Subject: Fixed-wing VTOL survey drone for our dealers

Hello,

We build survey aircraft and sell them through instrument dealers. Their customers map farms, quarries and pipelines from places with no runway. We want an electric fixed-wing drone that takes off and lands vertically and flies its survey on the wing. We plan 150 a year.

It must lift 5 kg of payload and stay under 25 kg at take-off, where our customers' permits change. With batteries and our mapping camera it should weigh 18 kg. We want two hours in the air at full payload, surveying at 90 km/h. Span is 3.2 m at most. The system runs at 44.4 V, to suit the dealers' chargers.

The camera weighs 600 g. Its body is 74 mm long, 100 mm wide and 55 mm high, with a downward lens 62 mm across and 44 mm long. Each side has two M4 threads, 40 mm apart and 29 mm below the top.

It travels in a van, so no packed piece may exceed 1.65 m. Two people should rig it in 15 minutes with hand tools at most. It works from farm tracks and mown grass, in summer sun and passing showers. The crew must be able to stop every motor from outside, standing clear of the blades.

Dealers do the repairs. They must be able to change a wing or any motor without cutting anything, and a wrongly fitted spare must not fly.

Works cost should stay below €9,000 without batteries and camera. We have a machine shop, a lay-up room, a paint booth and a wood and foam bench. Regional suppliers do castings, mouldings, extrusions, sheet metal, printed parts, springs and electronics.

Regards,
Product manager

# The design

**1. What 25 kg asks of the aircraft**

I size everything at 25 kg, or 245 N. There are three load cases:
- hover with a rotor suddenly at full thrust
- a 3 g pull-up
- a 3 g landing

For control in gusts I want at least 1.5 times the weight in thrust.

**2. Separate drives for lift and cruise**

Tilting two lift rotors forward would save the cruise drive, about 0.6 kg. But a propeller that hovers well has a fine pitch. At 203 mm pitch and 5,900 rpm its pitch speed is only 20 m/s, and the survey needs 25 m/s. A tail-sitter needs no extra drive either, but it stands a 3.2 m wing upright in the wind. So four fixed rotors lift, one pusher cruises, and nothing tilts.

The lift propellers are 610 mm across. Ideal hover power falls with diameter, so 457 mm ones would need a third more. Much larger discs would reach under the wing, because the rear ones already start 36 mm behind its trailing edge.

The 150 rpm/V motors give 3.2 N m at 50 A, and I reckon on 11.4 kgf each. Four give 45.6 kgf, or 1.8 times the weight. Hover takes 3.2 × 6.25/11.4 = 1.75 N m from motors rated at 1.8.

**3. A wing for 90 km/h inside 3.2 m**

The full span gives about 0.85 m² of wing. With a lift coefficient of 1.35 it stalls at √(2 × 245/(1.225 × 0.85 × 1.35)) = 18.7 m/s, so 25 m/s leaves a third in hand.

Two 22.2 V, 40 Ah packs in series make 44.4 V and 1,776 Wh. I assume a lift-to-drag ratio of 13 and a drive efficiency of 0.6. Cruise then takes 245/13 × 25/0.6 = 785 W. With a fifth of the charge kept back and two minutes of hover, that is about 100 minutes. A second pair would add 8 kg to an aircraft that has none to spare.

**4. Skins that the cost aim allows**

Laminated sandwich would be lighter and stiffer. But each aircraft has 20 shells, 3,000 a year, and hand lay-up would spend the €9,000 on labour. I choose vacuum-formed ASA, which stands sunlight, painted white to stay cool.

The 18 kg target keeps the wing skins at 0.8 mm, and these need support. One rotor at full thrust twists the wing with 112 N × 563 mm = 63 N m. Beside the boom that puts 63,000/(2 × 8,100 × 0.8) = 4.9 MPa of shear on the skin, before the tube's sleeve takes its share. Lattice cores of rigid foam, with cells of about 40 mm, raise its buckling stress to about 6 MPa. Thicker skins would do the same for more mass. ASA softens in summer sun, so the margin on hot skins has to be worked out.

**5. Metal where the rotors pull**

Thin ASA can't carry a rotor on a half-metre arm, so each boom has a 25 × 23 mm spine of 6061-T6 tube inside its shell. Full thrust bends it with 112 N × 493 mm at the front wire hole. The section there has 414 mm³, which gives 133 MPa, about half of yield. Its fatigue life under rotor vibration is still to be calculated. A carbon boom would be lighter, but it would bring lay-up back.

Milled motor mounts plug into the spine. Printed saddles are pinned and bonded to it. Two M5 thumb screws, 179 mm apart, hold each boom to the wing.

**6. Joints for a van and for dealers**

- **Wings:** a 25 × 21 mm carbon tube runs through the fuselage into both. In full-thrust hover it sees 224 N × 370 mm = 83 N m, or 108 MPa. In a 3 g pull-up each wing's 320 N acts about 620 mm out, which gives about 260 MPa, to be proof-loaded. Two 8 mm pins a side set the incidence. Two spring latches a side hold the wing on. They close by themselves, where screws would take time.
- **Tail:** the tail boom slides on two 10 mm carbon pins and has two latches of the same kind. The V-tail sits on it with two thumb screws.
- **Wrong spares:** on the left and right booms the clockwise and anticlockwise propellers change places. Coding pins in their connectors keep a boom off the wrong wing.

**7. Landing gear**

Two front legs and the ventral fin make three feet. Each leg takes 97 N at rest and 290 N at 3 g. Its 44 × 4 mm root in 7075-T6 then sees 376 MPa in bending, against about 500 at yield. It would yield at 290 × 500/376 = 386 N, so the load of a landing on one leg first must be found too.

The pusher's tips pass 30 mm above the ground. The autopilot therefore keeps it still on the ground and, by the landing lidar, below 3 m.

**8. Control surfaces**

At 25 m/s, with an assumed hinge coefficient of 0.3, an aileron needs about 0.23 N m. Its servo and linkage give 0.6 N m continuously. Stalled, a servo pulls its control horn with 1.1 N m / 18 mm = 61 N. That puts about 40 MPa on the horn's neck, close to the strength of PA12, so the horns are 3 mm aluminium. A tape hinge on the top skin also seals the gap.

**9. Power, wiring and the stop switch**

Each pack has a 150 A fuse, and each wing feed and the tail feed a 70 A one. Blind-mating connectors close with the wing, boom and tail joints. The half that stays live has sunk contacts. The lift motors' phase leads run inside the spines. Crossed leads would turn a new motor backwards, so each motor's three phases have bullet plugs of 4, 5 and 6 mm, which all close in one order only. The autopilot sets each lift controller's direction over its digital throttle line at every start.

All five motors at full throttle draw 4 × 50 + 60 = 260 A, with 100 A through each wing feed. The autopilot allows that for 3 seconds, then throttles back, the pusher first, to 150 A in all and 75 A a wing. On 150 A the rotors still lift 45.6 × (150/200)^(2/3) = 37.6 kgf, or 1.5 times the weight. After 30 seconds it holds each wing to 60 A, which the connectors carry for good. That leaves 45.6 × (120/200)^(2/3) = 32 kgf, or 1.3 times the weight. It misses the 1.5 I want, and the motors' rated 1.8 N m holds only 45.6 × 1.8/3.2 = 25.7 kgf for good. Motors, connectors and fuses all need higher ratings.

A keyed charging lead, not in the model yet, is to come with each aircraft. It joins both packs in series, with all their cell taps, since one pack alone is only 22.2 V.

The arming switch is on top of the left wing, half a metre outside the nearest disc. On the underside it would have to be felt for, 350 mm above the ground. Opened, it stops all five motors.

The camera hangs between two rails on four silicone mounts of 11 N/mm. With 0.7 kg on them they resonate near 40 Hz, below the 73 Hz of the rotors in hover.

**10. How the pieces are made**

- **Shells:** vacuum-formed and routed. They are split so that each half leaves its tool, with glass tape behind the main seams.
- **Frames, ribs, spars and trays:** laser-cut birch plywood. Tenons locate most of them without jigs.
- **Control surfaces:** laser-cut ASA, with the lower skins folded hot.
- **Hard points, saddles and pads:** sintered PA12, since moulds for so many shapes would not pay at 150 to 600 a year.
- **Latches and motor mounts:** milled aluminium.
- **Legs, control horns and flat metal pieces:** laser-cut, and bent where needed. The horns' eyes are drilled.
- **Other made pieces:** milled foam cores, bent boom spines, turned pins, sleeves and adapters, sawn payload rails, coiled latch springs and two circuit boards.
- **Bought:** motors, controllers, propellers, servos, packs, connectors, carbon tubes, autopilot, radio and sensors.

**11. Assembly and service**

1. Fit the boards, bond frames, decks and trays, and close the fuselage halves round them.
2. Build the tail boom in the same way. The cruise motor goes in from behind on its own plate.
3. Slot ribs onto each wing spar, lay in the cores and close the skins.
4. Build each boom on its spine, then fit controllers, motors and propellers.
5. Bond the latches in with their joints closed, so that the hooks seat without slack.

Lift motors come off by four screws, reached through holes in the pod, and their leads unplug at the controllers. The cruise controller slides out forward on a drawer once the tail boom is off and the cruise motor is unplugged.

**12. Check against the brief**

| Target | Verdict |
|---|---|
| 5 kg payload | Thrust is 1.8 times weight for 3 seconds, 1.5 times up to 30 seconds and 1.3 times after that, until the motors overheat; for good they hold only 1.03 times, so stronger ones must be chosen, with connectors and fuses to match; thrust and mounting to be tested |
| Under 25 kg | Missed: estimate 25.0 kg, no margin for the parachute; the six wing and fuselage shells must become sandwich, but they hold only 2 m² × 0.9 mm × 1.07 g/cm³ = 1.9 kg of ASA, so frames and printed blocks must get lighter too; saving and cost to be worked out |
| 18 kg with camera | Missed: estimate 20.6 kg, and the parachute comes on top; would you accept what lighter shells, frames and blocks can't save? |
| Two hours | Missed: about 100 minutes, to be flown; needs packs of 40 × 120/100 = 48 Ah at the same mass and size, yet to be found, and more if drag proves higher than assumed |
| 90 km/h | Met by calculation; stall is 67 km/h, and cruise takes 785 W of the pusher's peak of 44.4 × 60 = 2,664 W |
| Span 3.2 m | Met on the drawing only: 3.20 m, with no margin for trimming or warm skins, so the tips must be drawn shorter |
| Packed piece 1.65 m | Met: wing 1.47 m with its pins; booms 1.33 m, if their blades are turned across |
| 44.4 V | Met on board; each pack alone charges at 22.2 V, so a keyed lead, still to be drawn, joins both in series, and the dealers' chargers are to be tested with it |
| Camera fit | Met for body, lens and threads; about 5 mm between lens and hatch, but the hatch's window is 50 mm across, so the field of view is to be checked and the window widened if it clips |
| Rigging in 15 minutes | To be tested |
| Tracks and mown grass | Pusher's tips pass 30 mm above the ground, so it keeps still there and below 3 m; a blade stopped upright can still strike, so its controller must learn to park it level; grass over 30 mm and rough tracks to be tested |
| Sun and showers | White paint, hatch seals and drains; plywood in the rain's path still needs varnish; to be tested |
| Stop from outside | Met: the switch is on the top skin, half a metre from the nearest disc and 0.4 m in from the wing tip |
| Dealer repairs | Met for motors; a wing needs no cutting either, but a new one's latches must be bonded in on the aircraft |
| Wrong spare must not fly | Missed in part: booms are coded and phase leads can't be crossed, but a propeller of the wrong hand, the pusher's or one upside down still fits; each hand and the pusher need their own bolt pattern from motor mount to propeller, which fits one way up only |
| €9,000 | Not costed, which must be done before release; formed skins and the aluminium spine serve it, but six sandwich shells and the parachute will add to it |

The formed skins are only part of the excess mass, which costs us flying time too. Other weak spots:
- Hover at full payload uses nearly all of the motors' continuous torque.
- Four rotors leave no spare if one fails.
- There is no second battery supply. Either failure could drop the aircraft on people: it needs a self-powered parachute that stops all motors as it fires, its mass and place to be worked out, and cleared ground below its opening height.
- All five motors at full throttle draw about 260 A, so the fuses of the packs and wing feeds allow that only for seconds; that they outlast the autopilot's 3 seconds, and then 75 A a wing up to 30 seconds, is to be tested.

**13. Too heavy, and not yet safe overhead**

The model below has none of these changes yet. Release waits for the parachute, bolt patterns, motors with torque to spare, packs that last two hours and a mass under 25 kg with all of these aboard. It waits for the costing too.

design.py (build123d, millimetres) builds the pieces and their assembly, and ends with product, the parts list, where each made piece names the folder of its shop programs. Its other words: bodies: what moves as one, the first standing still; joins: how the copies of a body hold; joints: a tree, each at 0 in the pose drawn; stops: copies that meet at the end of a range; loops: pins that close a linkage; springs: their two ends; cables: drawn only; order: each copy with the way it comes from, and how far; show: about six seconds of the product at work; bends: pressed aside as the other moves; yearly: how many are made in a year; spec: the ratings, loads, sizes and flows of such a product; drives: what moves each axis; tools: tool points with their payload; balances: it walks, flies, swims or balances. Part 1 of 4:

FILE: design.py
"""Fixed-wing VTOL survey drone: four lift rotors under two booms, a tail pusher, ailerons and a V-tail.

x runs aft from the nose, y toward the right wing, z up from the floor. Handed pieces are drawn for the right side.
"""

import math
from functools import cache

from build123d import *


# ---------------------------------------------------------------- sizes
HULL_WALL, BOOM_WALL, FOIL_WALL, HATCH_WALL = 1.2, 1.0, 0.8, 0.9
BOND, PARTING = 0.14, 0.09  # glue line between a skin and what lies in it; half of that between two shells
STRIP_W, STRIP_T, BOOM_STRIP_W, NOSE_LAP = 24, 0.3, 16, 12  # glass tape that laps the seams from inside, and how far it reaches behind a leading edge
PLY, THICK_PLY = 3, 6
PLAY, FIT = 0.15, 0.3  # each side of a tenon or of a part in its window; on the diameter of a laser-cut or sintered hole

# Fuselage and tail boom: x, half width, belly, spine
HULL = [(0, 5.5, 260.5, 271.5), (30, 29, 242, 300), (80, 56, 219, 335), (160, 85, 192, 372), (260, 106, 173, 402), (380, 117, 165, 421),
        (500, 119, 166, 428), (650, 115, 174, 423), (800, 105, 185, 408), (950, 90, 199, 391), (1100, 72, 215, 373), (1250, 57, 231, 357),
        (1450, 43, 245, 338), (1650, 38, 252, 331), (1880, 37, 256, 332)]
FULLNESS, DRAFT = 2.3, 1.5  # a fullness of 2 would be an ellipse
NOSE_Z, JOINT_X, TAIL_END = 266, 1250, 1868
# Wing stub: y, and how far it flares ahead, aft, above and below the wing's root section
STUB = [(72, 30, 46, 17, 26), (90, 17, 28, 9, 16), (105, 9, 16, 4, 9), (120, 4, 7, 2, 4), (135, 1.3, 2, 0.9, 1.2), (150, 0, 0, 0, 0), (165, -0.8, -0.8, -0.8, -0.8)]
# Ventral fin and tail pylon: z, leading edge, trailing edge, half thickness
FIN = [(-4, 1816, 1873, 4.4), (3, 1793, 1871, 4.6), (14, 1772, 1867, 5), (32, 1753, 1861, 5.5), (110, 1683, 1835, 7.5), (185, 1612, 1810, 9.5),
       (220, 1566, 1801, 11), (243, 1520, 1808, 14), (268, 1470, 1830, 20)]
PYLON = [(312, 1440, 1846, 27), (326, 1468, 1842, 24), (338, 1495, 1839, 22), (348, 1523, 1837, 20), (357, 1552, 1836, 18)]
SHOE = 3  # the fin stands on a wear shoe of this height
SHOE_LAND = 1.5  # upright band round the top of its sole, which keeps the raked toe from running out to a feather edge
DRAIN_X, DRAIN_D = 1826, 5  # rain that runs in round the V-tail's seat leaves the fin through its shoe

# Hatches as seen from the side: the corners of each opening, with their radii
HATCHES = {"front": ([(62, 376), (113, 291), (497, 355), (511, 460)], 18), "rear": ([(878, 440), (878, 364.5), (1146, 334), (1205, 410)], 16),
           "belly": ([(535, 140), (535, 263), (842, 263), (842, 140)], 24)}
HATCH_GAP, LAND, LAP, RIM_WALL, GASKET_T = 0.5, 9, 10, 1.0, 0.75
RIM_DEPTH = HULL_WALL + 0.2

# Wing and V-tail. Tip rows: y, and what the upswept tip adds to the leading edge, trailing edge and level; share of the thickness left
ROOT_Y, SEAM = 150, 0.07
WING = dict(start=ROOT_Y, lead=570, sweep=0.085, trail=938, rake=-0.058, level=320, dihedral=2, round=0, above=0.088, below=0.034, point=(902, 1600),
            tip=[(1430, 0, 0, 0, 1), (1462, 1, 1.5, 0.5, 0.98), (1494, 6, 6, 2.5, 0.9), (1526, 20, 14, 8, 0.72), (1552, 42, 23, 16, 0.46),
                 (1573, 73, 33, 26, 0.14), (1585, 97, 39, 33, 0), (1610, 140, 53, 52, 0)], sharp=[(795, 1586), (845, 1596)], flap=(800, 1400), servo=900)
TAIL = dict(start=0, lead=1542, sweep=0.385, trail=1833, rake=0.077, level=346, dihedral=11, round=60, above=0.062, below=0.05, point=(1875, 494),
            tip=[(412, 0, 0, 0, 1), (430, 0.5, 0, 0.3, 0.95), (445, 2, 0.3, 1.7, 0.8), (459, 7, 1, 5, 0.52), (472, 20, 2, 11.5, 0.16),
                 (481, 36, 3, 19, 0), (502, 70, 5, 41, 0)], sharp=[(1790, 486), (1832, 492)], flap=(70, 402), servo=140)
UPPER_FOIL, LOWER_FOIL = (2.0, 0.72), (1.55, 0.42)  # slope of the straight rear part, and the share of the chord at which it begins
HINGE, FLAP_GAP, FLAP_NOSE = 0.75, 0.4, 30  # control surfaces: share of the chord, half gap, slant of the nose

# Boom: x, half width, belly, top, fullness of the lower half
BOOM_Y, FRONT_X, REAR_X, MOTOR_Z = 520, 127, 1258, 285
BOOM = [(36, 0, 259, 259, 2.3), (45, 16, 251, 268, 2.3), (65, 29, 247, 279, 2.3), (95, 39, 245, 291, 2.4), (127, 42, 245, 296, 2.5), (165, 38, 250, 297, 2.4),
        (205, 26, 259, 296.5, 2.3), (250, 17, 267.5, 297.5, 2.3), (310, 16, 271, 300.5, 2.3), (450, 16, 278.3, 307.8, 2.3), (530, 17, 281.5, 313.5, 2.3),
        (580, 20, 284, 326, 2.6), (630, 24, 285, 346, 3.0), (700, 26, 283.5, 352, 3.2), (780, 26, 282, 352, 3.2), (850, 24, 280.5, 346, 3.0), (900, 21.5, 279, 328, 2.7),
        (960, 18, 276.5, 309, 2.4), (1030, 16.5, 273, 303, 2.3), (1120, 17, 268, 298.5, 2.3), (1165, 25, 260, 296.5, 2.3), (1205, 37, 251, 297, 2.4),
        (1258, 42.5, 245, 296, 2.5), (1300, 38, 242, 290, 2.4), (1335, 26, 242, 278, 2.3), (1355, 15, 245, 266, 2.3), (1365, 0, 254, 254, 2.3)]
BOOM_SCREWS, TAIL_SCREWS = (662, 841), (1589, 1713)
MOTOR_PCD, POD_MOUTH, POD_LIP = 30, 74, 258

# Latches, alike at the wing roots and the tail joint; x points to the part that comes off, z out of the skin
LATCH_W, LATCH_H, KEEPER_L, LATCH_L, LATCH_PLAY = 30, 12, 32, 48, 0.4
WING_LATCHES, SIDE_LATCH_X, SIDE_LATCH_Z = (652, 848), JOINT_X + 0.9, 304
ANTENNAS, PUCK_X, STEM_HOLE = (547, 1210), 826, 6.5
VENT = [(672, 124), (724, 124), (699, 108)]  # three-cornered air outlet on each stub
LEG_BOLTS, LEG_HOLE = [(441, 13), (459, 37)], 6
INLETS, INLET_D = [(x, 13) for x in (1385, 1410, 1435)], 12  # cooling air for the pusher drive
SERVO_AT, COVER = 0.56, (50, 56)  # share of the chord, size of the servo's window
SADDLE_PLUG_X, TAIL_PLUG_X, PLUG, SMALL_PLUG = 802, 1640, (36, 16), (22, 9)
SLEEVE_D, TAIL_PAD = 12, (20, 32)  # crush sleeves of the boom and tail screws; the pads that the V-tail stands on
CAMERA_X, LIDAR_X = 720, 620
BOLT_X, BOLT_Y = {"front": 484.5, "rear": 1148, "belly": 822.5}, {"front": 63, "rear": 0, "belly": 0}
KNOB_HOLE, KNOB_STROKE = 9, 5
BELLY_WINDOWS = [(CAMERA_X, 50), (LIDAR_X, 24)]  # x and diameter
SWITCH_Y, SWITCH_D = 1200, 12  # the arming switch, on top of the left wing and half a metre outside the rotor discs
ESC_X, ESC_Y, ESC_Z, ESC_WINDOW = 752, 18.5, 304, (104, 288)  # the lift controllers stand out of the boom's flanks; length and sill of their window
BOOM_LAY = Rot(0, 12, 0)  # the boom halves lie aslant on the forming table


# Inside of the fuselage and tail boom. A frame's x and a tray's z are those of its front or lower face
NOSE_FRAME_X, BATTERY_FRAME_X, LEG_FRAMES_X, FRONT_RING_X, REAR_RING_X, AVIONICS_FRAME_X = 60, 321.5, (420, 477), 520, 862, 1187
PIN_FRAME_X, COOLER_FRAME_X, PYLON_FRAMES_X, FIREWALL_X = 1310, 1480, (1572, 1730), 1841
PACK, PACK_X, PACK_Y, STRAPS_X = (215, 80, 112), 328, 40.5, (385, 497)  # the packs put the centre of gravity at 29% of the mean chord
TRAY_Z, BAY, TRAY_TENON, SILL = 222, 82.5, (35, 55), 20  # the sill stands above the tray, and stops the packs forward
BATTERY_PLUG, BATTERY_PLUG_Y, BATTERY_PLUG_Z, BATTERY_PIN, SHROUD, GRIP = (44, 22), 27, 390, (10, 14, 22), 16, 18  # pins: diameter, length, spacing
SIDE_Y, SIDE_TENON_Z, DECK_Z, DECK_TENONS = 86, (298, 322), 268, [(600, 640), (800, 840)]
SHELF_Z, SHELF_TENON, SHELF_HOLE, COOLER_Z, COOLER_T, COOLER_TENON = 283, (20, 50), (940, 60), 268.5, 2, (-15, 15)
DRAWER_W, DRAWER_Z, DRAWER_TAB, DRAWER_SCREWS = 44, (265, 287), (13, 251.5), [(y, 256) for y in (-17.5, 17.5)]  # the cooling plate and its way out; inner edge and foot of a tab
POWER_BOARD, POWER_X, CARRIER_BOARD, CARRIER_X, BOARD_T, BOARD_INSET, STANDOFF = (80, 130), 618, (110, 76), 945, 1.6, 5, 10
BATTERY_PADS, FEED_PADS = (-29, 13), (29, {"left": (-34, -48), "tail": (7, -7), "right": (48, 34)})  # on the power board: x, then y of plus and minus
VOLTS, BOARD_R, POWER_SOCKET, SUPPLY_PINS = 44.4, 3, (14, -19), ["+5V", "+7V4", "+12V", "CURRENT", "GND", "GND", "GND", "VOLTAGE"]
CARRIER_SOCKETS = {"supply": (-47.5, -5.5), "camera": (-49, 9), "left wing": (-49, -21.5), "right wing": (-49, 21.5), "tail": (49, 19), "radio": (49, 0), "receiver": (49, -21),
                   "airspeed": (-5, 32), "switch": (13, 32), "lidar": (-5, -32), "compass": (-20, -32)}
AUTOPILOT, RECEIVER, RADIO, LIDAR, CRUISE_ESC = (38, 38, 22), (60, 44, 14), (64, 40, 16), (36, 20, 14), (80, 36, 14)
FUSE, FUSE_X, FUSES_Y, WASHERS = (52, 22, 20), 812, {"left": -36, "tail": 0, "right": 36}, {3: (7, 3.2, 0.5), 4: (9, 4.3, 0.8)}  # ISO 7089: outside, bore, thickness
RADIO_X, RECEIVER_X, CRUISE_ESC_X, BOX_INSET, EAR = 1048, 1125, 1400, 6, 10
CAMERA, CAMERA_TOP, LENS, CAMERA_SCREW_Z, CAMERA_SCREWS = (74, 100, 55), 287, (62, 44), 258, (-20, 20)
RAIL, RAIL_L, ISOLATORS, ISOLATOR = (25, 40, 2), 110, [(CAMERA_X + u, y) for y in (-65, 65) for u in (-45, 45)], 15
TAIL_PINS_Z, TAIL_PIN_D, TAIL_PIN_X, PIN_SLEEVE, JOINT_PLUG_Z = (249, 335), 10, (AVIONICS_FRAME_X, 1318), (12, 10.05), 304
MOTOR_PLATE_T, PLATE_PCD, PLATE_HUB, PLATE_ARM, FIREWALL_BORE = 3, 67, 38, 12, 58  # the plate's screws are reached between bell and skin
PYLON_TENON, PYLON_FLANK, PYLON_TOP, TAIL_MATE_Z, FIN_TOP = ((-8, 8), (316, 323)), 326, 333, 338, 270
PROBE_D, PROBE_OUT = 7, 155
CATCH_X, CATCH_W, CATCH_REACH, CROWN = {"front": 105, "rear": 900, "belly": 557}, 24, 15, 95  # the radius of what is bonded across a hatch or rim
STRIKE, BOLT_D, BOLT_TIP = ((11, 29), 20, (-4.1, -1.68)), 4, 14.3  # along a bolt, across it, and under the hatch
ANTENNA_PAD, ANTENNA_PADS = (30, 3), [((-15, 15), 220), ((-15, 31), 92)]  # width and thickness; length and radius of each

LEG_T, LEG_Z, LEG_ROOT, LEG_BEND, LEG_RADII, LEG_FOOT = 4, 162, (2, 48), 62, (65, 34), 12
LEG = [(0, 450, 44), (46, 450, 44), (120, 437, 40), (235, 402, 29), (275, 393, 26), (300, 393, 26)]
LEG_MOUNT_TOP, LEG_TENON = 184, ((15, 35), (175, 181))

# Inside of the wing and the V-tail
MAIN_TUBE, SLEEVE, TUBE_X, TUBE_Z = (25, 21), (27, 25.1), 690, 336.3
PINS, PIN_D, ROOT_PLUG = [(603, 326), (808, 327.5)], 8, (762, 329)
WING_RIBS_Y, TAIL_RIBS_Y = (495, 542, 790, 1406), (50, 230, 409)
RIB_SPANS = {y: (y - PLY * (y == WING_RIBS_Y[0]), y + PLY) for y in WING_RIBS_Y}  # the rib at the main tube's end is of double thickness
SPAR_AT, SPAR_END, CAP, SPAR_TENON_Z, CABLE_AT = 0.38, 1425, (10, 1.5), (322, 338), 0.52
YOKE_T, YOKE_X, YOKES_Y = 3, 670, (ROOT_Y + 0.15 + THICK_PLY, RIB_SPANS[WING_RIBS_Y[0]][0] - 3.05)  # thickness, front edge, inner faces
# Foam cores: span, and width of the cable groove under the rear one. The inner pair begins outside the latches and the plug
CORES = {"inner": (200, YOKES_Y[1] - 0.1, 20), "middle": (WING_RIBS_Y[1] + PLY + 0.1, WING_RIBS_Y[2] - 0.1, 10), "outer": (WING_RIBS_Y[2] + PLY + 0.1, WING_RIBS_Y[3] - 0.1, 10)}
REAR_CORE_TIP = 1290  # beyond it, spar and aileron web stand close enough to hold the skins
CORE_END, CORE_PLAY, CORE_CORNER, GROOVE_DROP, CELL, CELL_WALL = 0.93, 0.2, 7.5, 2, 43, 5
TAIL_SPAR_X, TAIL_SPAR_END, TAIL_BLOCK_Z, TAIL_CABLE_X, TAIL_LAP = 1673.5, 240, (343, 361), 1650, 5
BOOM_SLEEVES_Z, TAIL_SLEEVE_Z = [(329, 361.5), (331, 348.5)], (338, 370.5)  # the tail's sleeves stand 5 proud, as dowels
POINT_TENONS = [((654, 670), (335, 347)), ((785, 801), (334, 339.5)), ((833, 849), (334, 339.5))]
SADDLE_MATE_Z, WEB_U = 327, -2.1
SERVO, SERVO_Z, SHAFT_X, ARM, ARM_Y, LINK_W = (30, 35.5, 10), 5.2, -5, 18, 21, 5
LUG_X, COVER_SCREWS, HORN_ROOT, HORN_EYE = 18.5, [(x, y) for x in (-20, 20) for y in (-23, 23)], (16, 28), (4, -27.5)

SPINE, SPINE_TOP, SPINE_SLOPE, SPINE_BEND_R, SHOULDER, SPIGOT_L, MOUNT_T = (25, 23), 305.7, 3, 250, 47, 25, 6.6
WIRE_HOLES_X, WIRE_HOLE_D, SPIGOT_BORE, FORMERS_X = (620, 885), 14, 12, (205, 1177)
LIMBER_D = 6  # rain that runs in round the wing's seat passes under each former, and leaves by the pod's mouth
SADDLE_SPANS, SADDLE_PINS_X, SADDLE_PIN, CROSS_HOLE = ((640, 675), (781, 853)), (648, 828), (4, 28), 4.1
MOUNT_SEAT, MOUNT_FILLET, GROMMET = 4, 4, (18, 16, 11, 2)  # metal under the motor screws' heads; the neck's root; flange, lip, bore, thickness of both
LIFT_ESC, ESC_FINS, ESC_EAR_T = (76, 30, 20), (7, 1.5, 10), 2  # fins: number, thickness, height

# Drives. Motors: diameter and length
LIFT_MOTOR, CRUISE_MOTOR, MOTOR_BASE, SHAFT_D, PUSHER_Z = (68.8, 39.9), (60, 53), 6.5, 6, 295
HUB_D, HUB_H, HUB_PCD, PILOT_D, ADAPTER_H, WASHER_T = 30, 12, 18, 10, 11, 2.5
LIFT_PROP, CRUISE_PROP = (610, 203, 1), (530, 305, 1.05)  # diameter, pitch, breadth
BLADE = [(0.04, 16), (0.1, 27), (0.2, 47), (0.32, 55), (0.45, 52), (0.6, 44), (0.75, 34), (0.88, 24), (0.96, 15), (1, 5)]  # share of the radius, chord

# Latch lever below its face
LEVER_W, POCKET_R = 20, 3.1
LATCH_FLOOR, PIVOT, LEVER_SWING, SPRING_U, SPRING_SEAT, BAR, LIP = -10, (18, -4), 12, 31, -2.2, (6, -3.1), (6.5, 10.5, -15)

# ---------------------------------------------------------------- features, for use inside a builder
def block(x, y, z, mode=Mode.ADD):
    with Locations((sum(x) / 2, sum(y) / 2, sum(z) / 2)):
        Box(*(abs(b - a) for a, b in (x, y, z)), mode=mode)


def boss(diameter, z0, z1, places=((0, 0),), mode=Mode.ADD):
    with Locations(*[(x, y, (z0 + z1) / 2) for x, y in places]):
        Cylinder(diameter / 2, z1 - z0, mode=mode)


def bore(diameter, z0, z1, places=((0, 0),)):
    boss(diameter, z0, z1, places, Mode.SUBTRACT)


def patch(x, y, radius=0, mode=Mode.ADD):
    with Locations((sum(x) / 2, sum(y) / 2)):
        size = abs(x[1] - x[0]), abs(y[1] - y[0])
        RectangleRounded(*size, radius, mode=mode) if radius else Rectangle(*size, mode=mode)


def window(x, y, radius=0):
    patch(x, y, radius, Mode.SUBTRACT)


def mortise(x, y):
    window(*((min(span) - PLAY, max(span) + PLAY) for span in (x, y)))


def holes(diameter, places):
    with Locations(*places):
        Circle(diameter / 2, mode=Mode.SUBTRACT)


def about(middle, size):
    return middle - size / 2, middle + size / 2


def pair(low, high):
    return (-high, -low), (low, high)


def circle_of(diameter, count=4):
    return [(diameter / 2 * cos(a), diameter / 2 * sin(a)) for a in between(180 / count, 360 - 180 / count, count)]


def plate(sketch, thickness=PLY):
    """A flat piece, about its middle plane."""
    with BuildPart() as piece:
        extrude(Pos(0, 0, -thickness / 2) * sketch, amount=thickness, dir=(0, 0, 1))
    return piece.part


def turned(*corners):
    """A round piece about z, from the (radius, z) corners of its section."""
    with BuildPart() as piece:
        with BuildSketch(Plane.XZ):
            Polygon(*corners, align=None)
        revolve(axis=Axis.Z)
    return piece.part


def tube(outside, inside, z0, z1):
    return turned((inside / 2, z0), (outside / 2, z0), (outside / 2, z1), (inside / 2, z1))


# ---------------------------------------------------------------- curves and bodies
def tan(degrees):
    return math.tan(math.radians(degrees))


def sin(degrees):
    return math.sin(math.radians(degrees))


def cos(degrees):
    return math.cos(math.radians(degrees))


def between(a, b, count):
    return [a + (b - a) * k / (count - 1) for k in range(count)]


def along(rows, at):
    """The row at any place, on a smooth curve through the given rows."""
    def slope(j, i):
        spans = [(rows[m + 1][0] - rows[m][0], rows[m + 1][i] - rows[m][i]) for m in (j - 1, j) if 0 <= m < len(rows) - 1]
        (g, p), (h, q) = spans[0], spans[-1]
        return 0 if p == 0 or q == 0 else (p / g * h + q / h * g) / (g + h)

    k = max(0, min(len(rows) - 2, sum(row[0] <= at for row in rows) - 1))
    step = rows[k + 1][0] - rows[k][0]
    t = (at - rows[k][0]) / step
    return [(1 + 2 * t) * (1 - t) ** 2 * rows[k][i] + t * (1 - t) ** 2 * step * slope(k, i) + t * t * (3 - 2 * t) * rows[k + 1][i] + t * t * (t - 1) * step * slope(k + 1, i)
            for i in range(1, len(rows[0]))]


def other_side(place):
    """A place on the right side, mirrored to the left."""
    plane = Plane(place)
    return Plane(*[(v.X, -v.Y, v.Z) for v in (plane.origin, plane.x_dir, plane.z_dir)]).location


def both(place, flipped=False):
    """Left and right place. A flat piece is turned over on the left."""
    return [other_side(place) * Rot(180 * flipped, 0, 0), place]


def facing(origin, z, x=None):
    return Plane(origin, x or ((1, 0, 0) if abs(z[0]) < 0.5 else (0, 1, 0)), z).location


def point(place, x=0, y=0, z=0):
    return (place * Pos(x, y, z)).position


def way(place, x=0, y=0, z=0):
    return point(place, x, y, z) - place.position


def hull_row(x):
    return [*along(HULL, x), FULLNESS]


def boom_turn(x):
    return math.acos(max(-1, min(1, 1 - 2 * (x - BOOM[0][0]) / (BOOM[-1][0] - BOOM[0][0]))))


BOOM_ROUND = [(boom_turn(row[0]), *row[1:]) for row in BOOM]  # spaced so that both tips close round


def boom_row(x):
    return along(BOOM_ROUND, boom_turn(x))


def inset_row(row_at, x, depth, shift=False):
    """A section that lies so deep under the skin. Near a round tip it also shifts along x."""
    half, low, high, n = row_at(x)
    slopes = [(b - a) / 0.02 * sign for a, b, sign in zip(row_at(x - 0.01), row_at(x + 0.01), (1, -1, 1))]
    mean = sum(slopes) / 3
    lean = mean / math.hypot(1, mean) * shift
    less = [depth * (math.hypot(1, s) - s * lean) for s in slopes]
    return x + depth * lean, half - less[0], low + less[1], high - less[2], n


def rim_point(row, angle):
    """The point of a section at this angle from its widest line."""
    x, half, low, high, n = row
    c, s = cos(angle), sin(angle)
    n = FULLNESS if s > 0 else n
    r = (abs(c) ** n + abs(s) ** n) ** (-1 / n)
    return Vector(x, half * r * c, (low + high) / 2 + (high - low) / 2 * r * s)


def hull_width(x, z, depth=0.0, row_at=hull_row):
    _, half, low, high, n = inset_row(row_at, x, depth)
    share = (2 * z - low - high) / (high - low)
    n = FULLNESS if share > 0 else n
    return half * max(0, 1 - abs(share) ** n) ** (1 / n)


def hull_height(x, y, depth=0.0, up=1, row_at=hull_row):
    _, half, low, high, n = inset_row(row_at, x, depth)
    n = FULLNESS if up > 0 else n
    return (low + high) / 2 + up * (high - low) / 2 * max(0, 1 - abs(y / half) ** n) ** (1 / n)


def on_hull(x, y, depth=0.0, up=1):
    """A place on the spine or the belly: z out of the skin, x aft along it."""
    at = lambda u, v: Vector(u, v, hull_height(u, v, depth, up))
    aft, across = at(x + 1, y) - at(x - 1, y), at(x, y + 1) - at(x, y - 1)
    return Plane(at(x, y), aft, aft.cross(across) * up).location


def closed(points, past, toward):
    """Half a section, shut by a straight line. With past it runs on, with draft, beyond its parting."""
    reach = [(points[1] - points[0]).length, (points[-1] - points[-2]).length]
    a, b = (points[k] - toward * (0.15 if past else 0) for k in (0, -1))
    lean = (b - a).normalized() * tan(DRAFT)
    curve = Edge.make_spline([a, *points[1:-1], b], [(lean + toward) * reach[0], (lean - toward) * reach[1]], parameters=list(range(len(points))), scale=False)
    out = lean * past * 2
    corners = [b, b - toward * past + out, a - toward * past - out, a] if past else [b, a]
    return Wire([curve, *(Edge.make_line(p, q) for p, q in zip(corners, corners[1:]))])


def half_body(rows, facing=0, past=0.0):
    """Half a body through its sections: facing 0 is the right side, 90 the top, -90 the belly."""
    toward = Vector(0, round(cos(facing)), round(sin(facing)))
    return Solid.make_loft([closed([rim_point(row, a) for a in between(facing - 90, facing + 90, 19)], past, toward) for row in rows])


@cache
def hull_body(x0, x1, depth=0.0, facing=0, past=0.0):
    stations = [x0 + (x1 - x0) * (0.4 * t + 0.6 * t * t if x0 < 100 else t) for t in between(0, 1, max(18, round((x1 - x0) / 37)))]
    return half_body([inset_row(hull_row, x, depth) for x in stations], facing, past)


@cache
def boom_body(depth=0.0, past=0.0, tip=1.2):
    middle, half = (BOOM[0][0] + BOOM[-1][0]) / 2, (BOOM[-1][0] - BOOM[0][0]) / 2
    return half_body([inset_row(boom_row, middle - half * cos(a), depth, shift=True) for a in between(tip, 180 - tip, 90)], 0, past)


def fin_rake(rows, z):
    return [b - a for a, b in zip(along(rows, z - 0.5), along(rows, z + 0.5))]


def fin_inside(rows, z, angle):
    """The inside of the fin's or pylon's skin, from 0 at the leading edge to 180 at the trailing edge."""
    (lead, trail, half), rake = along(rows, z), fin_rake(rows, z)
    lead, trail, half = lead + HULL_WALL * math.hypot(1, rake[0]), trail - HULL_WALL * math.hypot(1, rake[1]), half - HULL_WALL
    return Vector(lead + (trail - lead) * (1 - cos(angle)) / 2, half * 1.2 * sin(angle) * (0.84 + 0.16 * cos(angle)), z)


def fin_section(rows, z, depth, past):
    points = []
    for a in between(0, 180, 19):
        run = (fin_inside(rows, z, a + 0.1) - fin_inside(rows, z, a - 0.1)).normalized()
        points.append(fin_inside(rows, z, a) + Vector(-run.Y, run.X, 0) * (HULL_WALL - depth) * math.hypot(1, run.Y * fin_rake(rows, z)[a > 90]))
    return closed(points, past, Vector(0, 1, 0))


@cache
def fin_body(which, z0, z1, depth=0.0, past=0.0):
    rows, stations = (FIN, [0.4 * t + 0.6 * (1 - cos(180 * t)) / 2 for t in between(0, 1, 26)]) if which == "fin" else (PYLON, between(0, 1, 9))
    return Solid.make_loft([fin_section(rows, z0 + (z1 - z0) * t, depth, past) for t in stations])


def plan(foil, y):
    """Leading edge, trailing edge, level of the chord and share of the thickness at this place of the span."""
    span, bend = abs(y) - foil["start"], foil["round"]
    if abs(y) < bend:
        span = bend * (3 / 8 + 3 / 4 * (y / bend) ** 2 - (y / bend) ** 4 / 8)  # the V is rounded in the middle
    first = foil["tip"][0]
    ahead, aft, rise, share = along([(first[0] - 20, *first[1:]), *foil["tip"]], abs(y)) if abs(y) > first[0] else first[1:]
    return foil["lead"] + foil["sweep"] * span + ahead, foil["trail"] + foil["rake"] * span + aft, foil["level"] + tan(foil["dihedral"]) * span + rise, max(share, 0)


def camber(u, side):
    slope, straight = UPPER_FOIL if side > 0 else LOWER_FOIL
    u = max(u, -0.025)
    return slope * (1 - u - max(0, 1 - u / straight) ** 2 * (0.55 + 0.45 / (1 + u / 0.045)))


def skin_z(foil, x, y, side, out=0.0):
    """Height of the inside of the upper (1) or lower (-1) skin, or of a face so far outside it."""
    lead, trail, level, share = plan(foil, y)
    z = level + side * (SEAM + foil["above" if side > 0 else "below"] * share * (trail - lead) * camber((x - lead) / (trail - lead), side))
    if out:
        slopes = [(skin_z(foil, x + dx, y + dy, side) - z) / 0.05 for dx, dy in ((0.05, 0), (0, 0.05))]
        z += side * out * math.hypot(1, *slopes)
    return z


def chord_x(foil, y, share):
    lead, trail, _, _ = plan(foil, y)
    return lead + share * (trail - lead)


SHARES = [-0.012, 0, 0.012, 0.03, 0.055, 0.09, 0.14, 0.2, 0.27, 0.35, 0.43, 0.52, 0.62, 0.72, 0.82, 0.92, 1.02]


def skin_curve(foil, y, side, out=0.0):
    return Edge.make_spline([Vector(x, y, skin_z(foil, x, y, side, out)) for x in (chord_x(foil, y, u) for u in SHARES)], parameters=SHARES)


def span_stations(foil):
    """Close together where the tip turns up and in the bottom of the V."""
    end = foil["point"][1] + 6
    if foil is WING:
        return [ROOT_Y - 8 + (end - ROOT_Y + 8) * (1 - 0.85 * (1 - t) ** 2.2 - 0.15 * (1 - t)) for t in between(0, 1, 52)]
    return [end * (t + 0.09 * sin(180 * t) - 0.075 * sin(360 * t)) for t in between(-1, 1, 71)]


def sheet_body(foil, side):
    """A skin before it is trimmed."""
    sections = []
    for y in span_stations(foil):
        inner, outer = skin_curve(foil, y, side), skin_curve(foil, y, side, FOIL_WALL)
        sections.append(Wire([inner, Edge.make_line(inner @ 1, outer @ 1), outer, Edge.make_line(outer @ 0, inner @ 0)]))
    return Solid.make_loft(sections)


def ring_normals(ring):
    runs = [(ring[(k + 1) % len(ring)] - p).normalized() + (p - ring[k - 1]).normalized() for k, p in enumerate(ring)]
    return [Vector(run.Z, 0, -run.X).normalized() for run in runs]


def stub_ring(y):
    """The wing's root section with a round trailing edge, flared toward the fuselage."""
    ahead, aft, above, below = along(STUB, y)
    lead, trail, level, _ = plan(WING, ROOT_Y)
    chord, tail = trail - lead, 0.975
    shares = [0.004, 0.015, 0.035, 0.07, 0.13, 0.21, 0.31, 0.43, 0.56, 0.68, 0.78, 0.86, 0.91, 0.945, 0.963, 0.971]
    face = lambda side: [Vector(lead + chord * u, y, skin_z(WING, lead + chord * u, ROOT_Y, side)) for u in shares]
    ring = [Vector(lead + chord * tail, y, level + 0.6), *face(1)[::-1], Vector(lead - 0.2, y, level + 0.4), *face(-1)]
    taper = lambda u: (1 - 0.4 * u ** 2) * math.sqrt(1 - (u / 0.985) ** 16)
    flared = lambda p, rise, u: p + Vector(aft * u - ahead * (1 - u), 0, rise * (above if rise > 0 else below) * taper(u))
    return [flared(p, normal.Z, (p.X - lead) / chord) for p, normal in zip(ring, ring_normals(ring))]


def stub_section(y, out):
    ring, root, points, steps = stub_ring(y), stub_ring(ROOT_Y), [], [0]
    for p, normal, inboard, outboard in zip(ring, ring_normals(ring), stub_ring(y - 1), stub_ring(y + 1)):
        slope = (inboard - outboard).dot(normal) / 2
        points.append(p + normal * out * (math.hypot(1, slope) + 0.4 * min(slope, 0.4) * (1 - max(normal.Z, 0)) - 0.12 * (not points)))  # a little thicker in the sharp corners
    for p, q in zip(root, root[1:] + root[:1]):
        steps.append(steps[-1] + math.sqrt((q - p).length))
    return Wire([Edge.make_spline(points, periodic=True, parameters=steps)])


@cache
def stub_body(y1, out):
    return Solid.make_loft([stub_section(y, out) for y in between(STUB[0][0] + 2 * out, y1, 9)])


# ---------------------------------------------------------------- places that several pieces share
def hinge_place(foil):
    """On the top skin at the inner end of the control surface: y along the hinge, x aft, z out of the skin."""
    on = lambda y, share: Vector(x := chord_x(foil, y, share), y, skin_z(foil, x, y, 1, FOIL_WALL))
    a, b = (on(y, HINGE) for y in foil["flap"])
    up = (on(foil["flap"][0], 0.95) - a).cross(b - a)
    return Plane(a, (b - a).cross(up), up).location


def flap_length(foil):
    a, b = (Vector(x := chord_x(foil, y, HINGE), y, skin_z(foil, x, y, 1)) for y in foil["flap"])
    return (b - a).length


def flap_chord(foil, v):
    """From the hinge to the trailing edge, at v along the hinge."""
    place, u = hinge_place(foil), 50.0
    for _ in range(5):
        p = point(place, u, v)
        u += foil["trail"] + foil["rake"] * (p.Y - foil["start"]) - p.X
    return u


def flap_depth(foil, u, v, out=FOIL_WALL):
    """From the top skin down to the lower skin, square to the top."""
    place, w = hinge_place(foil), 10.0
    for _ in range(5):
        p = point(place, u, v, -w)
        w += p.Z - skin_z(foil, p.X, p.Y, -1, out)
    return w


def servo_place(foil):
    """On the inside of the lower skin, under the middle of the servo frame: y along the hinge, z into the wing."""
    hinge, y = hinge_place(foil), foil["servo"]
    on = lambda x: Vector(x, y, skin_z(foil, x, y, -1))
    middle, span = on(chord_x(foil, y, SERVO_AT)), way(hinge, y=1)
    up = (on(middle.X + 20) - middle).cross(span)
    return Plane(middle, span.cross(up), up).location * Pos(0, 0, 0.35 if foil is WING else 0.65)


def switch_place():
    """On the outside of the right upper skin, z out of it; the switch is in the left one."""
    on = lambda u, v: Vector(u, v, skin_z(WING, u, v, 1, FOIL_WALL + 0.1))
    x, y = chord_x(WING, SWITCH_Y, CABLE_AT), SWITCH_Y
    aft = on(x + 5, y) - on(x - 5, y)
    return Plane(on(x, y), aft, aft.cross(on(x, y + 5) - on(x, y))).location


def switch_hole():
    with BuildSketch() as opening:
        with Locations(tuple(switch_place().position)[:2]):
            Circle(SWITCH_D / 2 + 0.2)
    return opening.sketch


def wing_latch_place(x):
    top = lambda u: skin_z(WING, u, ROOT_Y, 1, FOIL_WALL)
    slope = (top(x + 10) - top(x - 10)) / 20
    return Plane((x, ROOT_Y, top(x) + 1.2), (0, 1, 0), (-slope, 0, 1)).location


def side_latch_place():
    taper = (hull_width(JOINT_X + LATCH_L, SIDE_LATCH_Z) - hull_width(JOINT_X - KEEPER_L, SIDE_LATCH_Z)) / (LATCH_L + KEEPER_L)
    aft = Vector(1, taper, 0)
    return Plane((SIDE_LATCH_X, hull_width(JOINT_X, SIDE_LATCH_Z) + 0.4, SIDE_LATCH_Z), aft, aft.cross(Vector(0, sin(5), -cos(5)))).location


def bolt_places(hatch):
    y, up = BOLT_Y[hatch], -1 if hatch == "belly" else 1
    return [on_hull(BOLT_X[hatch], v, HATCH_WALL, up) for v in ((-y, y) if y else (0,))]


# ---------------------------------------------------------------- skins
SIDE = Plane((0, 0, 0), (1, 0, 0), (0, -1, 0))  # sketches seen from the left: their x is x, their y is z


def prism(sketch, y0=-200, y1=200):
    return [Solid.extrude(SIDE.offset(-y0) * face, (0, y1 - y0, 0)) for face in sketch.faces()]


@cache
def hatch_outline(hatch, grow=0.0):
    corners, radius = HATCHES[hatch]
    with BuildSketch() as outline:
        with BuildLine():
            Polyline(*(corners if hatch != "belly" else corners[::-1]), close=True)
        make_face()
        fillet(outline.vertices(), radius)
        if grow:
            offset(amount=grow)
    return outline.sketch


def latch_window(x0, x1):
    with BuildSketch() as opening:
        patch((x0, x1), about(SIDE_LATCH_Z - 0.2, LATCH_W + 3 * LATCH_PLAY), 2.2)
    return opening.sketch


def keeper_notch(x):
    place = wing_latch_place(x)
    middle, up = point(place, z=-1), way(place, z=1)
    with BuildSketch() as notch:
        with Locations(Location((middle.X, middle.Z), -math.degrees(math.atan2(up.X, up.Z)))):
            RectangleRounded(LATCH_W + 2 * LATCH_PLAY, 18, 3.2)
    return notch.sketch


def keeper_window():
    return latch_window(SIDE_LATCH_X - KEEPER_L - LATCH_PLAY - 0.3, JOINT_X + 5)


def vent():
    return rounded_face(VENT, 1.6)


def glue_line():
    block((-10, TAIL_END + 20), (-10, PARTING), (-10, 450), Mode.SUBTRACT)


@cache
def make_right_fuselage_half():
    with BuildPart() as half:
        add(hull_body(0, JOINT_X + 150))
        split(bisect_by=Plane.YZ.offset(JOINT_X), keep=Keep.BOTTOM)
        add(stub_body(ROOT_Y - 0.1, HULL_WALL))
        add(fuselage_room(), mode=Mode.SUBTRACT)
        glue_line()
        for hatch in HATCHES:
            add(prism(hatch_outline(hatch)), mode=Mode.SUBTRACT)
        add(prism(keeper_window(), 20, 100), mode=Mode.SUBTRACT)
        for x in WING_LATCHES:
            add(prism(keeper_notch(x), ROOT_Y - KEEPER_L - LATCH_PLAY), mode=Mode.SUBTRACT)
        with Locations(*[on_hull(x, 0) for x in (*ANTENNAS, PUCK_X)]):
            Cylinder(STEM_HOLE / 2, 10, mode=Mode.SUBTRACT)
        bore(LEG_HOLE, 155, 185, LEG_BOLTS)
        extrude(Pos(0, 0, 345) * vent(), amount=25, dir=(0, 0, 1), mode=Mode.SUBTRACT)
    return half.part


@cache
def fuselage_room():
    return hull_body(-2, JOINT_X + 150, HULL_WALL, 0, 8).fuse(stub_body(ROOT_Y + 8, 0))


def make_left_fuselage_half():
    return mirror(make_right_fuselage_half(), Plane.XZ)


def seat(foil, y, ahead, aft):
    """Side view of all that lies above the underside of the wing or tail at y."""
    points = [(x, skin_z(foil, x, y, -1, FOIL_WALL + 0.3)) for x in (chord_x(foil, y, u) for u in SHARES[3:-1] + [1])]
    (x0, z0), (x1, z1) = points[0], points[-1]
    with BuildSketch() as above:
        with BuildLine():
            Spline(*points)
            Polyline((x1, z1), (x1 + aft, z1), (x1 + aft, z1 + 50), (x0 - ahead, z1 + 50), (x0 - ahead, z0 + ahead * 0.45), (x0, z0))
        make_face()
        fillet(above.vertices().group_by(Axis.X)[0].sort_by(Axis.Y)[0], 8)
    return above.sketch


def tail_boom_notches():
    return [seat(TAIL, 0, 30, 20), latch_window(JOINT_X - 5, SIDE_LATCH_X + LATCH_L + LATCH_PLAY)]


@cache
def tail_boom_room():
    return hull_body(JOINT_X - 8, TAIL_END + 14, HULL_WALL, 0, 8).fuse(fin_body("fin", FIN[0][0], FIN[-1][0], HULL_WALL, 7), fin_body("pylon", PYLON[0][0] - 2, PYLON[-1][0], HULL_WALL, 6))


@cache
def make_right_tail_boom_half():
    with BuildPart() as half:
        add(hull_body(JOINT_X + 2 * PARTING, TAIL_END))
        add(fin_body("fin", SHOE, FIN[-1][0] - 2))
        add(fin_body("pylon", PYLON[0][0], PYLON[-1][0] - 2))
        add(tail_boom_room(), mode=Mode.SUBTRACT)
        glue_line()
        for sketch in tail_boom_notches():
            add(prism(sketch, -5, 100), mode=Mode.SUBTRACT)
        bore(INLET_D, 235, 255, INLETS)
    return half.part


def make_left_tail_boom_half():
    return mirror(make_right_tail_boom_half(), Plane.XZ)


def hatch_body(hatch, depth, past):
    """The fuselage's top or belly at this depth, over the length of a hatch."""
    xs = [x for x, _ in HATCHES[hatch][0]]
    return hull_body(min(xs) - 12 - past / 5, max(xs) + 12 + past / 5, depth, -90 if hatch == "belly" else 90, past)


def hatch_layer(hatch, outside, inside, outer, inner=None):
    """What lies between two depths and between two outlines."""
    with BuildPart() as layer:
        add(hatch_body(hatch, outside, 20))
        add(prism(hatch_outline(hatch, outer)), mode=Mode.INTERSECT)
        if inner is not None:
            add(prism(hatch_outline(hatch, inner)), mode=Mode.SUBTRACT)
        add(hatch_body(hatch, inside, 40), mode=Mode.SUBTRACT)
    return layer.part


def hatch_piece(hatch):
    with BuildPart() as cover:
        add(hatch_layer(hatch, 0, HATCH_WALL, -HATCH_GAP))
        with Locations(*[place * Pos(-KNOB_STROKE / 2, 0, 0) for place in bolt_places(hatch)]):
            Cylinder(KNOB_HOLE / 2, 10, mode=Mode.SUBTRACT)
        for x, d in BELLY_WINDOWS if hatch == "belly" else []:
            with Locations((x, 0, 180)):
                Cylinder(d / 2, 40, mode=Mode.SUBTRACT)
    return cover.part


def make_front_hatch():
    return hatch_piece("front")


def make_rear_hatch():
    return hatch_piece("rear")


def make_belly_hatch():
    return hatch_piece("belly")


def make_front_hatch_rim():  # the land that a hatch lies on, bonded under the skin
    return hatch_layer("front", RIM_DEPTH, RIM_DEPTH + RIM_WALL, LAP, -LAND)


def make_rear_hatch_rim():
    return hatch_layer("rear", RIM_DEPTH, RIM_DEPTH + RIM_WALL, LAP, -LAND)


def make_belly_hatch_rim():
    return hatch_layer("belly", RIM_DEPTH, RIM_DEPTH + RIM_WALL, LAP, -LAND)


def hatch_gasket(hatch):
    """Foam tape on the rim, before the hatch squeezes it by a third. It keeps rain off packs and boards; the hull is vented, and drains by the belly's ports."""
    return hatch_layer(hatch, RIM_DEPTH - GASKET_T, RIM_DEPTH, -1.5, -7.5)


def pod_mouth(x):
    with BuildSketch() as mouth:
        with Locations((x, POD_LIP - 20)):
            RectangleRounded(POD_MOUTH, 40, 8)
    return mouth.sketch


def controller_window():
    length, sill = ESC_WINDOW
    with BuildSketch() as opening:
        patch(about(ESC_X, length), (sill, sill + 80), 8)
    return opening.sketch


def boom_notches():
    return [seat(WING, BOOM_Y - 26, 24, 20), controller_window(), pod_mouth(FRONT_X), pod_mouth(REAR_X)]


MOTOR_HOLES = circle_of(MOTOR_PCD)
POD_HOLES, POD_HOLE_D = [(x + u, v) for x in (FRONT_X, REAR_X) for u, v in MOTOR_HOLES[:2]], 7.6


@cache
def boom_shell():
    with BuildPart() as shell:
        add(boom_body())
        for sketch in boom_notches():
            add(prism(sketch, -5, 60), mode=Mode.SUBTRACT)
        add(boom_body(BOOM_WALL, 6), mode=Mode.SUBTRACT)
        bore(POD_HOLE_D, MOTOR_Z + 2, MOTOR_Z + 18, POD_HOLES)
    return shell.part


def make_right_boom_half():
    with BuildPart() as half:
        add(boom_shell().transform_shape(Matrix(BOOM_LAY.wrapped.Transformation())))
    return half.part


def make_left_boom_half():
    return mirror(make_right_boom_half(), Plane.XZ)


def planform(foil, side):
    """A skin from above, with its windows; for the tail, its right half and that half's mirror image."""
    knee, flat = foil["tip"][0][0], foil["tip"][-3][0]
    root, bend = foil["start"] + (0.1 if foil is WING else 0), foil["round"]
    edge = lambda k, ys: [(plan(foil, y)[k], y) for y in ys]
    hinge, length = hinge_place(foil), flap_length(foil)
    with BuildSketch() as outline:
        with BuildLine():
            Line(*edge(0, (root, root)[:1]), *edge(1, (root,)))
            for k in (0, 1):
                if bend:
                    Spline(*edge(k, between(0, bend, 7)), tangents=[(0, 1), (foil["rake" if k else "sweep"], 1)])
                Line(*edge(k, (max(root, bend), knee)))
            Spline(*edge(0, between(knee, flat, 14)), *foil["sharp"], (foil["point"][0] - 1, foil["point"][1]))
            Spline(*edge(1, between(knee, foil["point"][1] - 8, 10)), (foil["point"][0] - 1, foil["point"][1]))
        make_face()
        corners = [point(hinge, u, v, 0 if side > 0 else -flap_depth(foil, u, v)) for u, v in ((-FLAP_GAP, -2), (110, -2), (110, length + 2), (-FLAP_GAP, length + 2))]
        add(rounded_face([(p.X, p.Y) for p in corners], 1.6), mode=Mode.SUBTRACT)
        for opening in skin_windows(foil, side):
            add(opening, mode=Mode.SUBTRACT)
        if foil is TAIL:
            mirror(about=Plane.XZ)
    return outline.sketch


def rounded_face(corners, radius):
    turning = sum(a[0] * b[1] - a[1] * b[0] for a, b in zip(corners, corners[1:] + corners[:1]))
    with BuildSketch() as face:
        Polygon(*(corners if turning > 0 else corners[::-1]), align=None)
        fillet(face.vertices(), radius)
    return face.sketch


def box_corners(x, y, length, width):
    return [(x + i * length / 2, y + j * width / 2) for i, j in ((-1, -1), (1, -1), (1, 1), (-1, 1))]


def skin_windows(foil, side):
    windows = []
    if side < 0:
        place = servo_place(foil)
        windows.append(rounded_face([tuple(point(place, u, v, -0.6))[:2] for u, v in box_corners(0, 0, *COVER)], 3))
        x, y, (length, width) = (SADDLE_PLUG_X, BOOM_Y, PLUG) if foil is WING else (TAIL_PLUG_X, 0, SMALL_PLUG)
        windows.append(rounded_face(box_corners(x, y, length + 2, width + 2), 1.6))
    elif foil is WING:
        for x in WING_LATCHES:
            middle = point(wing_latch_place(x), z=-1.5).X
            windows.append(rounded_face(box_corners(middle, ROOT_Y, LATCH_W + 2 * LATCH_PLAY, 2 * (LATCH_L + LATCH_PLAY)), 1.6))
    if foil is TAIL and side < 0:
        return windows + [rounded_face(box_corners(x, 0, TAIL_PAD[0] + 2, TAIL_PAD[1] + 2), 1.6) for x in TAIL_SCREWS]
    for x in BOOM_SCREWS if foil is WING else TAIL_SCREWS:
        windows.append(Face(Wire.make_circle(SLEEVE_D / 2 + 0.4, Plane((x, BOOM_Y if foil is WING else 0, 0)))))
    return windows


def skin(foil, side):
    with BuildPart() as sheet:
        add(sheet_body(foil, side))
        extrude(planform(foil, side), amount=600, dir=(0, 0, 1), mode=Mode.INTERSECT)
    return sheet.part


@cache
def make_right_upper_wing_skin():
    return skin(WING, 1)


@cache
def make_right_lower_wing_skin():
    return skin(WING, -1)


def make_left_lower_wing_skin():
    return mirror(make_right_lower_wing_skin(), Plane.XZ)


def make_left_upper_wing_skin():
    with BuildPart() as sheet:
        add(mirror(make_right_upper_wing_skin(), Plane.XZ, mode=Mode.PRIVATE))
        extrude(mirror(switch_hole(), Plane.XZ, mode=Mode.PRIVATE), amount=400, dir=(0, 0, 1), mode=Mode.SUBTRACT)
    return sheet.part


def make_upper_tail_skin():
    return skin(TAIL, 1)


def make_lower_tail_skin():
    return skin(TAIL, -1)


# ---------------------------------------------------------------- joining tape
# It is laid on one shell, half its width proud, and cured to a flange that the other shell closes on. Rows: from, to, 1 on top or -1 below
BUTT = 0.08
FUSELAGE_STRIPS = {"Nose keel strip": (NOSE_FRAME_X + PLY, BATTERY_FRAME_X, -1), "Bay keel strip": (BATTERY_FRAME_X + THICK_PLY, LEG_FRAMES_X[0], -1),
                   "Aft keel strip": (REAR_RING_X + PLY, AVIONICS_FRAME_X, -1), "Spine strip": (ANTENNAS[0] + 17, REAR_RING_X, 1)}
TAIL_STRIPS = {"Tail keel strip": (PIN_FRAME_X + THICK_PLY, COOLER_FRAME_X, -1), "Tail spine strip": (PIN_FRAME_X + THICK_PLY, COOLER_FRAME_X, 1)}
BOOM_STRIPS = {"Front keel strip": (FORMERS_X[0] + PLY, BOOM_SCREWS[0] - 3, -1), "Middle keel strip": (BOOM_SCREWS[0] + 3, BOOM_SCREWS[1] - 3, -1),
               "Rear keel strip": (BOOM_SCREWS[1] + 3, FORMERS_X[1], -1), "Front crown strip": (FORMERS_X[0] + PLY, 560, 1), "Rear crown strip": (955, FORMERS_X[1], 1)}
STRIPS = FUSELAGE_STRIPS | TAIL_STRIPS | BOOM_STRIPS


def seam_strip(name):
    x0, x1, up = STRIPS[name]
    row_at, wall, width = (boom_row, BOOM_WALL, BOOM_STRIP_W) if name in BOOM_STRIPS else (hull_row, HULL_WALL, STRIP_W)
    sections = []
    for x in between(x0 + BUTT, x1 - BUTT, 4 + round((x1 - x0) / 20)):
        outer, inner = (Edge.make_spline([Vector(x, y, hull_height(x, y, wall + BOND + depth, up, row_at)) for y in between(*about(0, width), 7)], parameters=list(range(7)))
                        for depth in (0, STRIP_T))
        sections.append(Wire([outer, Edge.make_line(outer @ 1, inner @ 1), inner, Edge.make_line(inner @ 0, outer @ 0)]))
    with BuildPart() as strip:
        add(Solid.make_loft(sections))
        if name == "Spine strip":
            with Locations(on_hull(PUCK_X, 0)):
                bore(STEM_HOLE, -5, 5)
        if name == "Tail keel strip":
            bore(INLET_D, 235, 255, [(x, side * y) for x, y in INLETS for side in (-1, 1)])
    return strip.part


def nose_strip(foil, stations):
    """Folded into the leading edge, with a lap on each skin."""
    sections, runs = [], [t * t for t in between(0, 1, 7)]
    for y in stations:
        lead = plan(foil, y)[0]
        top, bottom, under_top, over_bottom = (
            Edge.make_spline([Vector(x, y, skin_z(foil, x, y, side, -BOND - depth)) for x in (lead + start + (NOSE_LAP - start) * t for t in runs)], parameters=runs)
            for start, depth in ((0.6, 0), (1, STRIP_T)) for side in (1, -1))
        sections.append(Wire([top, Edge.make_line(top @ 1, under_top @ 1), under_top, Edge.make_line(under_top @ 0, over_bottom @ 0), over_bottom,
                              Edge.make_line(over_bottom @ 1, bottom @ 1), bottom, Edge.make_line(bottom @ 0, top @ 0)]))
    with BuildPart() as strip:
        add(Solid.make_loft(sections))
    return strip.part


def make_right_nose_strip():
    return nose_strip(WING, (ROOT_Y + THICK_PLY + 0.3, SPAR_END))


def make_left_nose_strip():
    return mirror(make_right_nose_strip(), Plane.XZ)

def make_tail_nose_strip():
    return nose_strip(TAIL, [y for y in span_stations(TAIL) if abs(y) < TAIL["tip"][1][0]])


# ---------------------------------------------------------------- fuselage structure
def across(x, thickness=PLY):
    """The place of a frame: its sketch's x is y, and its y is z."""
    return Plane.YZ.offset(x + thickness / 2).location


def lying(z, thickness=PLY):
    return Pos(0, 0, z + thickness / 2)


def upright(y, thickness=PLY):
    """Left and right place of a rib: its sketch's x is x, and its y is z."""
    return [SIDE.offset(side * (y + thickness / 2)).location for side in (1, -1)]


def frame_outline(x, thickness=PLY, row_at=hull_row, wall=HULL_WALL):
    _, half, low, high, n = zip(*(inset_row(row_at, at, wall + BOND) for at in (x, x + thickness)))
    with BuildSketch() as outline:
        with BuildLine():
            Spline(*[tuple(rim_point((x, min(half), max(low), min(high), min(n)), a))[1:] for a in range(0, 360, 10)], periodic=True)
        make_face()
    return outline.sketch


def make_nose_frame():
    with BuildSketch() as frame:
        add(frame_outline(NOSE_FRAME_X))
        holes(PROBE_D + 2 * PLAY, [(0, NOSE_Z)])
        holes(22, [(-24, 272), (24, 272)])
    return plate(frame.sketch)


def battery_bay(top):
    """The opening that the packs lie in, with two tenons for the tray and a cable hole under it."""
    with BuildSketch() as bay:
        patch((-BAY, BAY), (TRAY_Z, top))
        for span in pair(*TRAY_TENON):
            window(span, (TRAY_Z, TRAY_Z + PLY))
        patch((-34, 34), (192, 211), 9)
    return bay.sketch


def cradle_outline(x, thickness=PLY):
    (x0, z0), (x1, z1) = HATCHES["front"][0][1:3]
    with BuildSketch() as frame:
        add(frame_outline(x, thickness))
        window((-130, 130), (z0 + (z1 - z0) * (x - x0) / (x1 - x0) - LAP - 2, 450))
    return frame.sketch


def cradle(x):
    with BuildSketch() as frame:
        add(cradle_outline(x))
        add(battery_bay(450), mode=Mode.SUBTRACT)
        for span in pair(*LEG_TENON[0]):
            mortise(span, LEG_TENON[1])
    return plate(frame.sketch)


def make_battery_frame():  # the straps hold the packs down behind its sill; they are lifted over it to come out
    with BuildSketch() as frame:
        add(cradle_outline(BATTERY_FRAME_X, THICK_PLY))
        window((-BAY, BAY), (TRAY_Z + PLY + SILL, 450))
        window((-34, 34), (192, 211), 9)
        for span in pair(*TRAY_TENON):
            mortise(span, (TRAY_Z, TRAY_Z + PLY + 1))  # with a glue pocket over the tenon
    return plate(frame.sketch, THICK_PLY)


def make_front_leg_frame():
    return cradle(LEG_FRAMES_X[0])


def make_rear_leg_frame():
    return cradle(LEG_FRAMES_X[1])


def make_front_ring():
    with BuildSketch() as frame:
        add(frame_outline(FRONT_RING_X))
        add(battery_bay(368), mode=Mode.SUBTRACT)
        for span in pair(SIDE_Y, SIDE_Y + PLY):
            mortise(span, SIDE_TENON_Z)
        for y in (-BATTERY_PLUG_Y, BATTERY_PLUG_Y):
            mortise(about(y, BATTERY_PLUG[0]), about(BATTERY_PLUG_Z, BATTERY_PLUG[1]))
    return plate(frame.sketch)


def make_rear_ring():
    with BuildSketch() as frame:
        add(frame_outline(REAR_RING_X))
        window((-62, 62), (296, 372), 26)
        window((-60, 60), (216, 272), 24)
        for span in pair(SIDE_Y, SIDE_Y + PLY):
            mortise(span, SIDE_TENON_Z)
        for span in pair(*SHELF_TENON):
            mortise(span, (SHELF_Z, SHELF_Z + PLY))
    return plate(frame.sketch)


def tail_pin_holes(diameter=TAIL_PIN_D):
    holes(diameter + FIT, [(0, z) for z in TAIL_PINS_Z])


def make_avionics_frame():
    with BuildSketch() as frame:
        add(frame_outline(AVIONICS_FRAME_X, THICK_PLY))
        tail_pin_holes(PIN_SLEEVE[0])
        mortise(about(0, 2 * SHELF_TENON[0]), (SHELF_Z, SHELF_Z + PLY + 1))  # with a glue pocket over the tenon
        window((-42, 42), (293, 317), 11)
    return plate(frame.sketch, THICK_PLY)


def latch_notch(place, view, depth):
    """What a latch takes out of the rib or frame that it passes; view picks the sketch's two coordinates."""
    corners = [point(place, depth, v, w) for v in about(0, LATCH_W + 2 * PLAY) for w in (-LATCH_H - PLAY, 10)]
    Polygon(*[view(corners[k]) for k in (0, 1, 3, 2)], align=None, mode=Mode.SUBTRACT)


TAIL_FACE = JOINT_X + 0.1


def joint_frame(x, depth, pin, openings, inserts=()):
    with BuildSketch() as frame:
        add(frame_outline(x, THICK_PLY))
        tail_pin_holes(pin)
        mortise(about(0, PLUG[0]), about(JOINT_PLUG_Z, PLUG[1]))
        holes(16, [(y, 326) for y in (-28, 28)])
        for opening in openings:
            window(*opening)
        for insert in inserts:
            holes(5, [insert])
        for place in both(side_latch_place()):
            latch_notch(place, lambda p: (p.Y, p.Z), depth)
    return plate(frame.sketch, THICK_PLY)


def make_fuselage_joint_frame():  # its lower windows pass air, and clear the cooling plate's tabs
    return joint_frame(JOINT_X - THICK_PLY, 0, PIN_SLEEVE[0], [(span, (DRAWER_TAB[1] - 1.5, 280), 3) for span in pair(DRAWER_TAB[0] - 1.5, 31)])


def make_tail_joint_frame():  # the window is wider above the drawer, where the supply leads follow the controller out
    return joint_frame(TAIL_FACE, THICK_PLY + 0.3, TAIL_PIN_D, [(about(0, DRAWER_W + 2 * FIT), DRAWER_Z), (about(0, DRAWER_W + 16), (COOLER_Z + 4, DRAWER_Z[1]), 4)], DRAWER_SCREWS)


def make_side_plate():
    x0, x1 = FRONT_RING_X + PLY, REAR_RING_X
    with BuildSketch() as side:
        Polygon((x0, 258), (x1, 258), (x1, 338), (TUBE_X + 30, 365), (x0, 365), align=None)
        patch((x0 - PLY, x1 + PLY), SIDE_TENON_Z)
        for span in DECK_TENONS:
            mortise(span, (DECK_Z, DECK_Z + PLY))
        holes(SLEEVE[0] + FIT, [(TUBE_X, TUBE_Z)])
        holes(52, [(562, 318), (630, 318), (ROOT_PLUG[0], 316)])
        holes(40, [(824, 308)])
    return plate(side.sketch)


def make_battery_tray():
    front = BATTERY_FRAME_X + THICK_PLY
    with BuildSketch() as tray:
        patch((front, PACK_X + PACK[0]), about(0, 2 * PACK_Y + PACK[1]), 6)
        for span in pair(*TRAY_TENON):
            patch((BATTERY_FRAME_X, front), span)
            for x in (*LEG_FRAMES_X, FRONT_RING_X):
                mortise((x, x + PLY), span)
        for span in pair(12, 66):
            for x in ((340, 366), (433, 467)):
                window(x, span, 10)
    return plate(tray.sketch)


def board_holes(size, x=0):
    return box_corners(x, 0, size[0] - 2 * BOARD_INSET, size[1] - 2 * BOARD_INSET)


def box_holes(size, x=0):
    return [(u, 0) for u in about(x, size[0] - 2 * BOX_INSET)]


def ear_holes(size, x=0):
    return [(x, v) for v in about(0, size[1] + EAR)]


FUSE_HOLES = [(x, y) for y in FUSES_Y.values() for x, _ in box_holes(FUSE, FUSE_X)]
RADIO_HOLES = ear_holes(RECEIVER, RECEIVER_X) + ear_holes(RADIO, RADIO_X)


def make_payload_deck():  # its front edge is the packs' rear stop
    with BuildSketch() as deck:
        patch((PACK_X + PACK[0], REAR_RING_X), (-SIDE_Y, SIDE_Y))
        for span in DECK_TENONS:
            patch(span, (-SIDE_Y - PLY, SIDE_Y + PLY))
        window(about(CAMERA_X, RAIL_L + 8), about(0, CAMERA[1] + 14), 2)
        window((FUSE_X + FUSE[0] / 2 + 5, REAR_RING_X + 5), (-46, 46), 3)  # the feeds come up from their fuses
        holes(4.4, ISOLATORS)
        holes(3.3, board_holes(POWER_BOARD, POWER_X) + ear_holes(LIDAR, LIDAR_X) + FUSE_HOLES)
    return plate(deck.sketch)
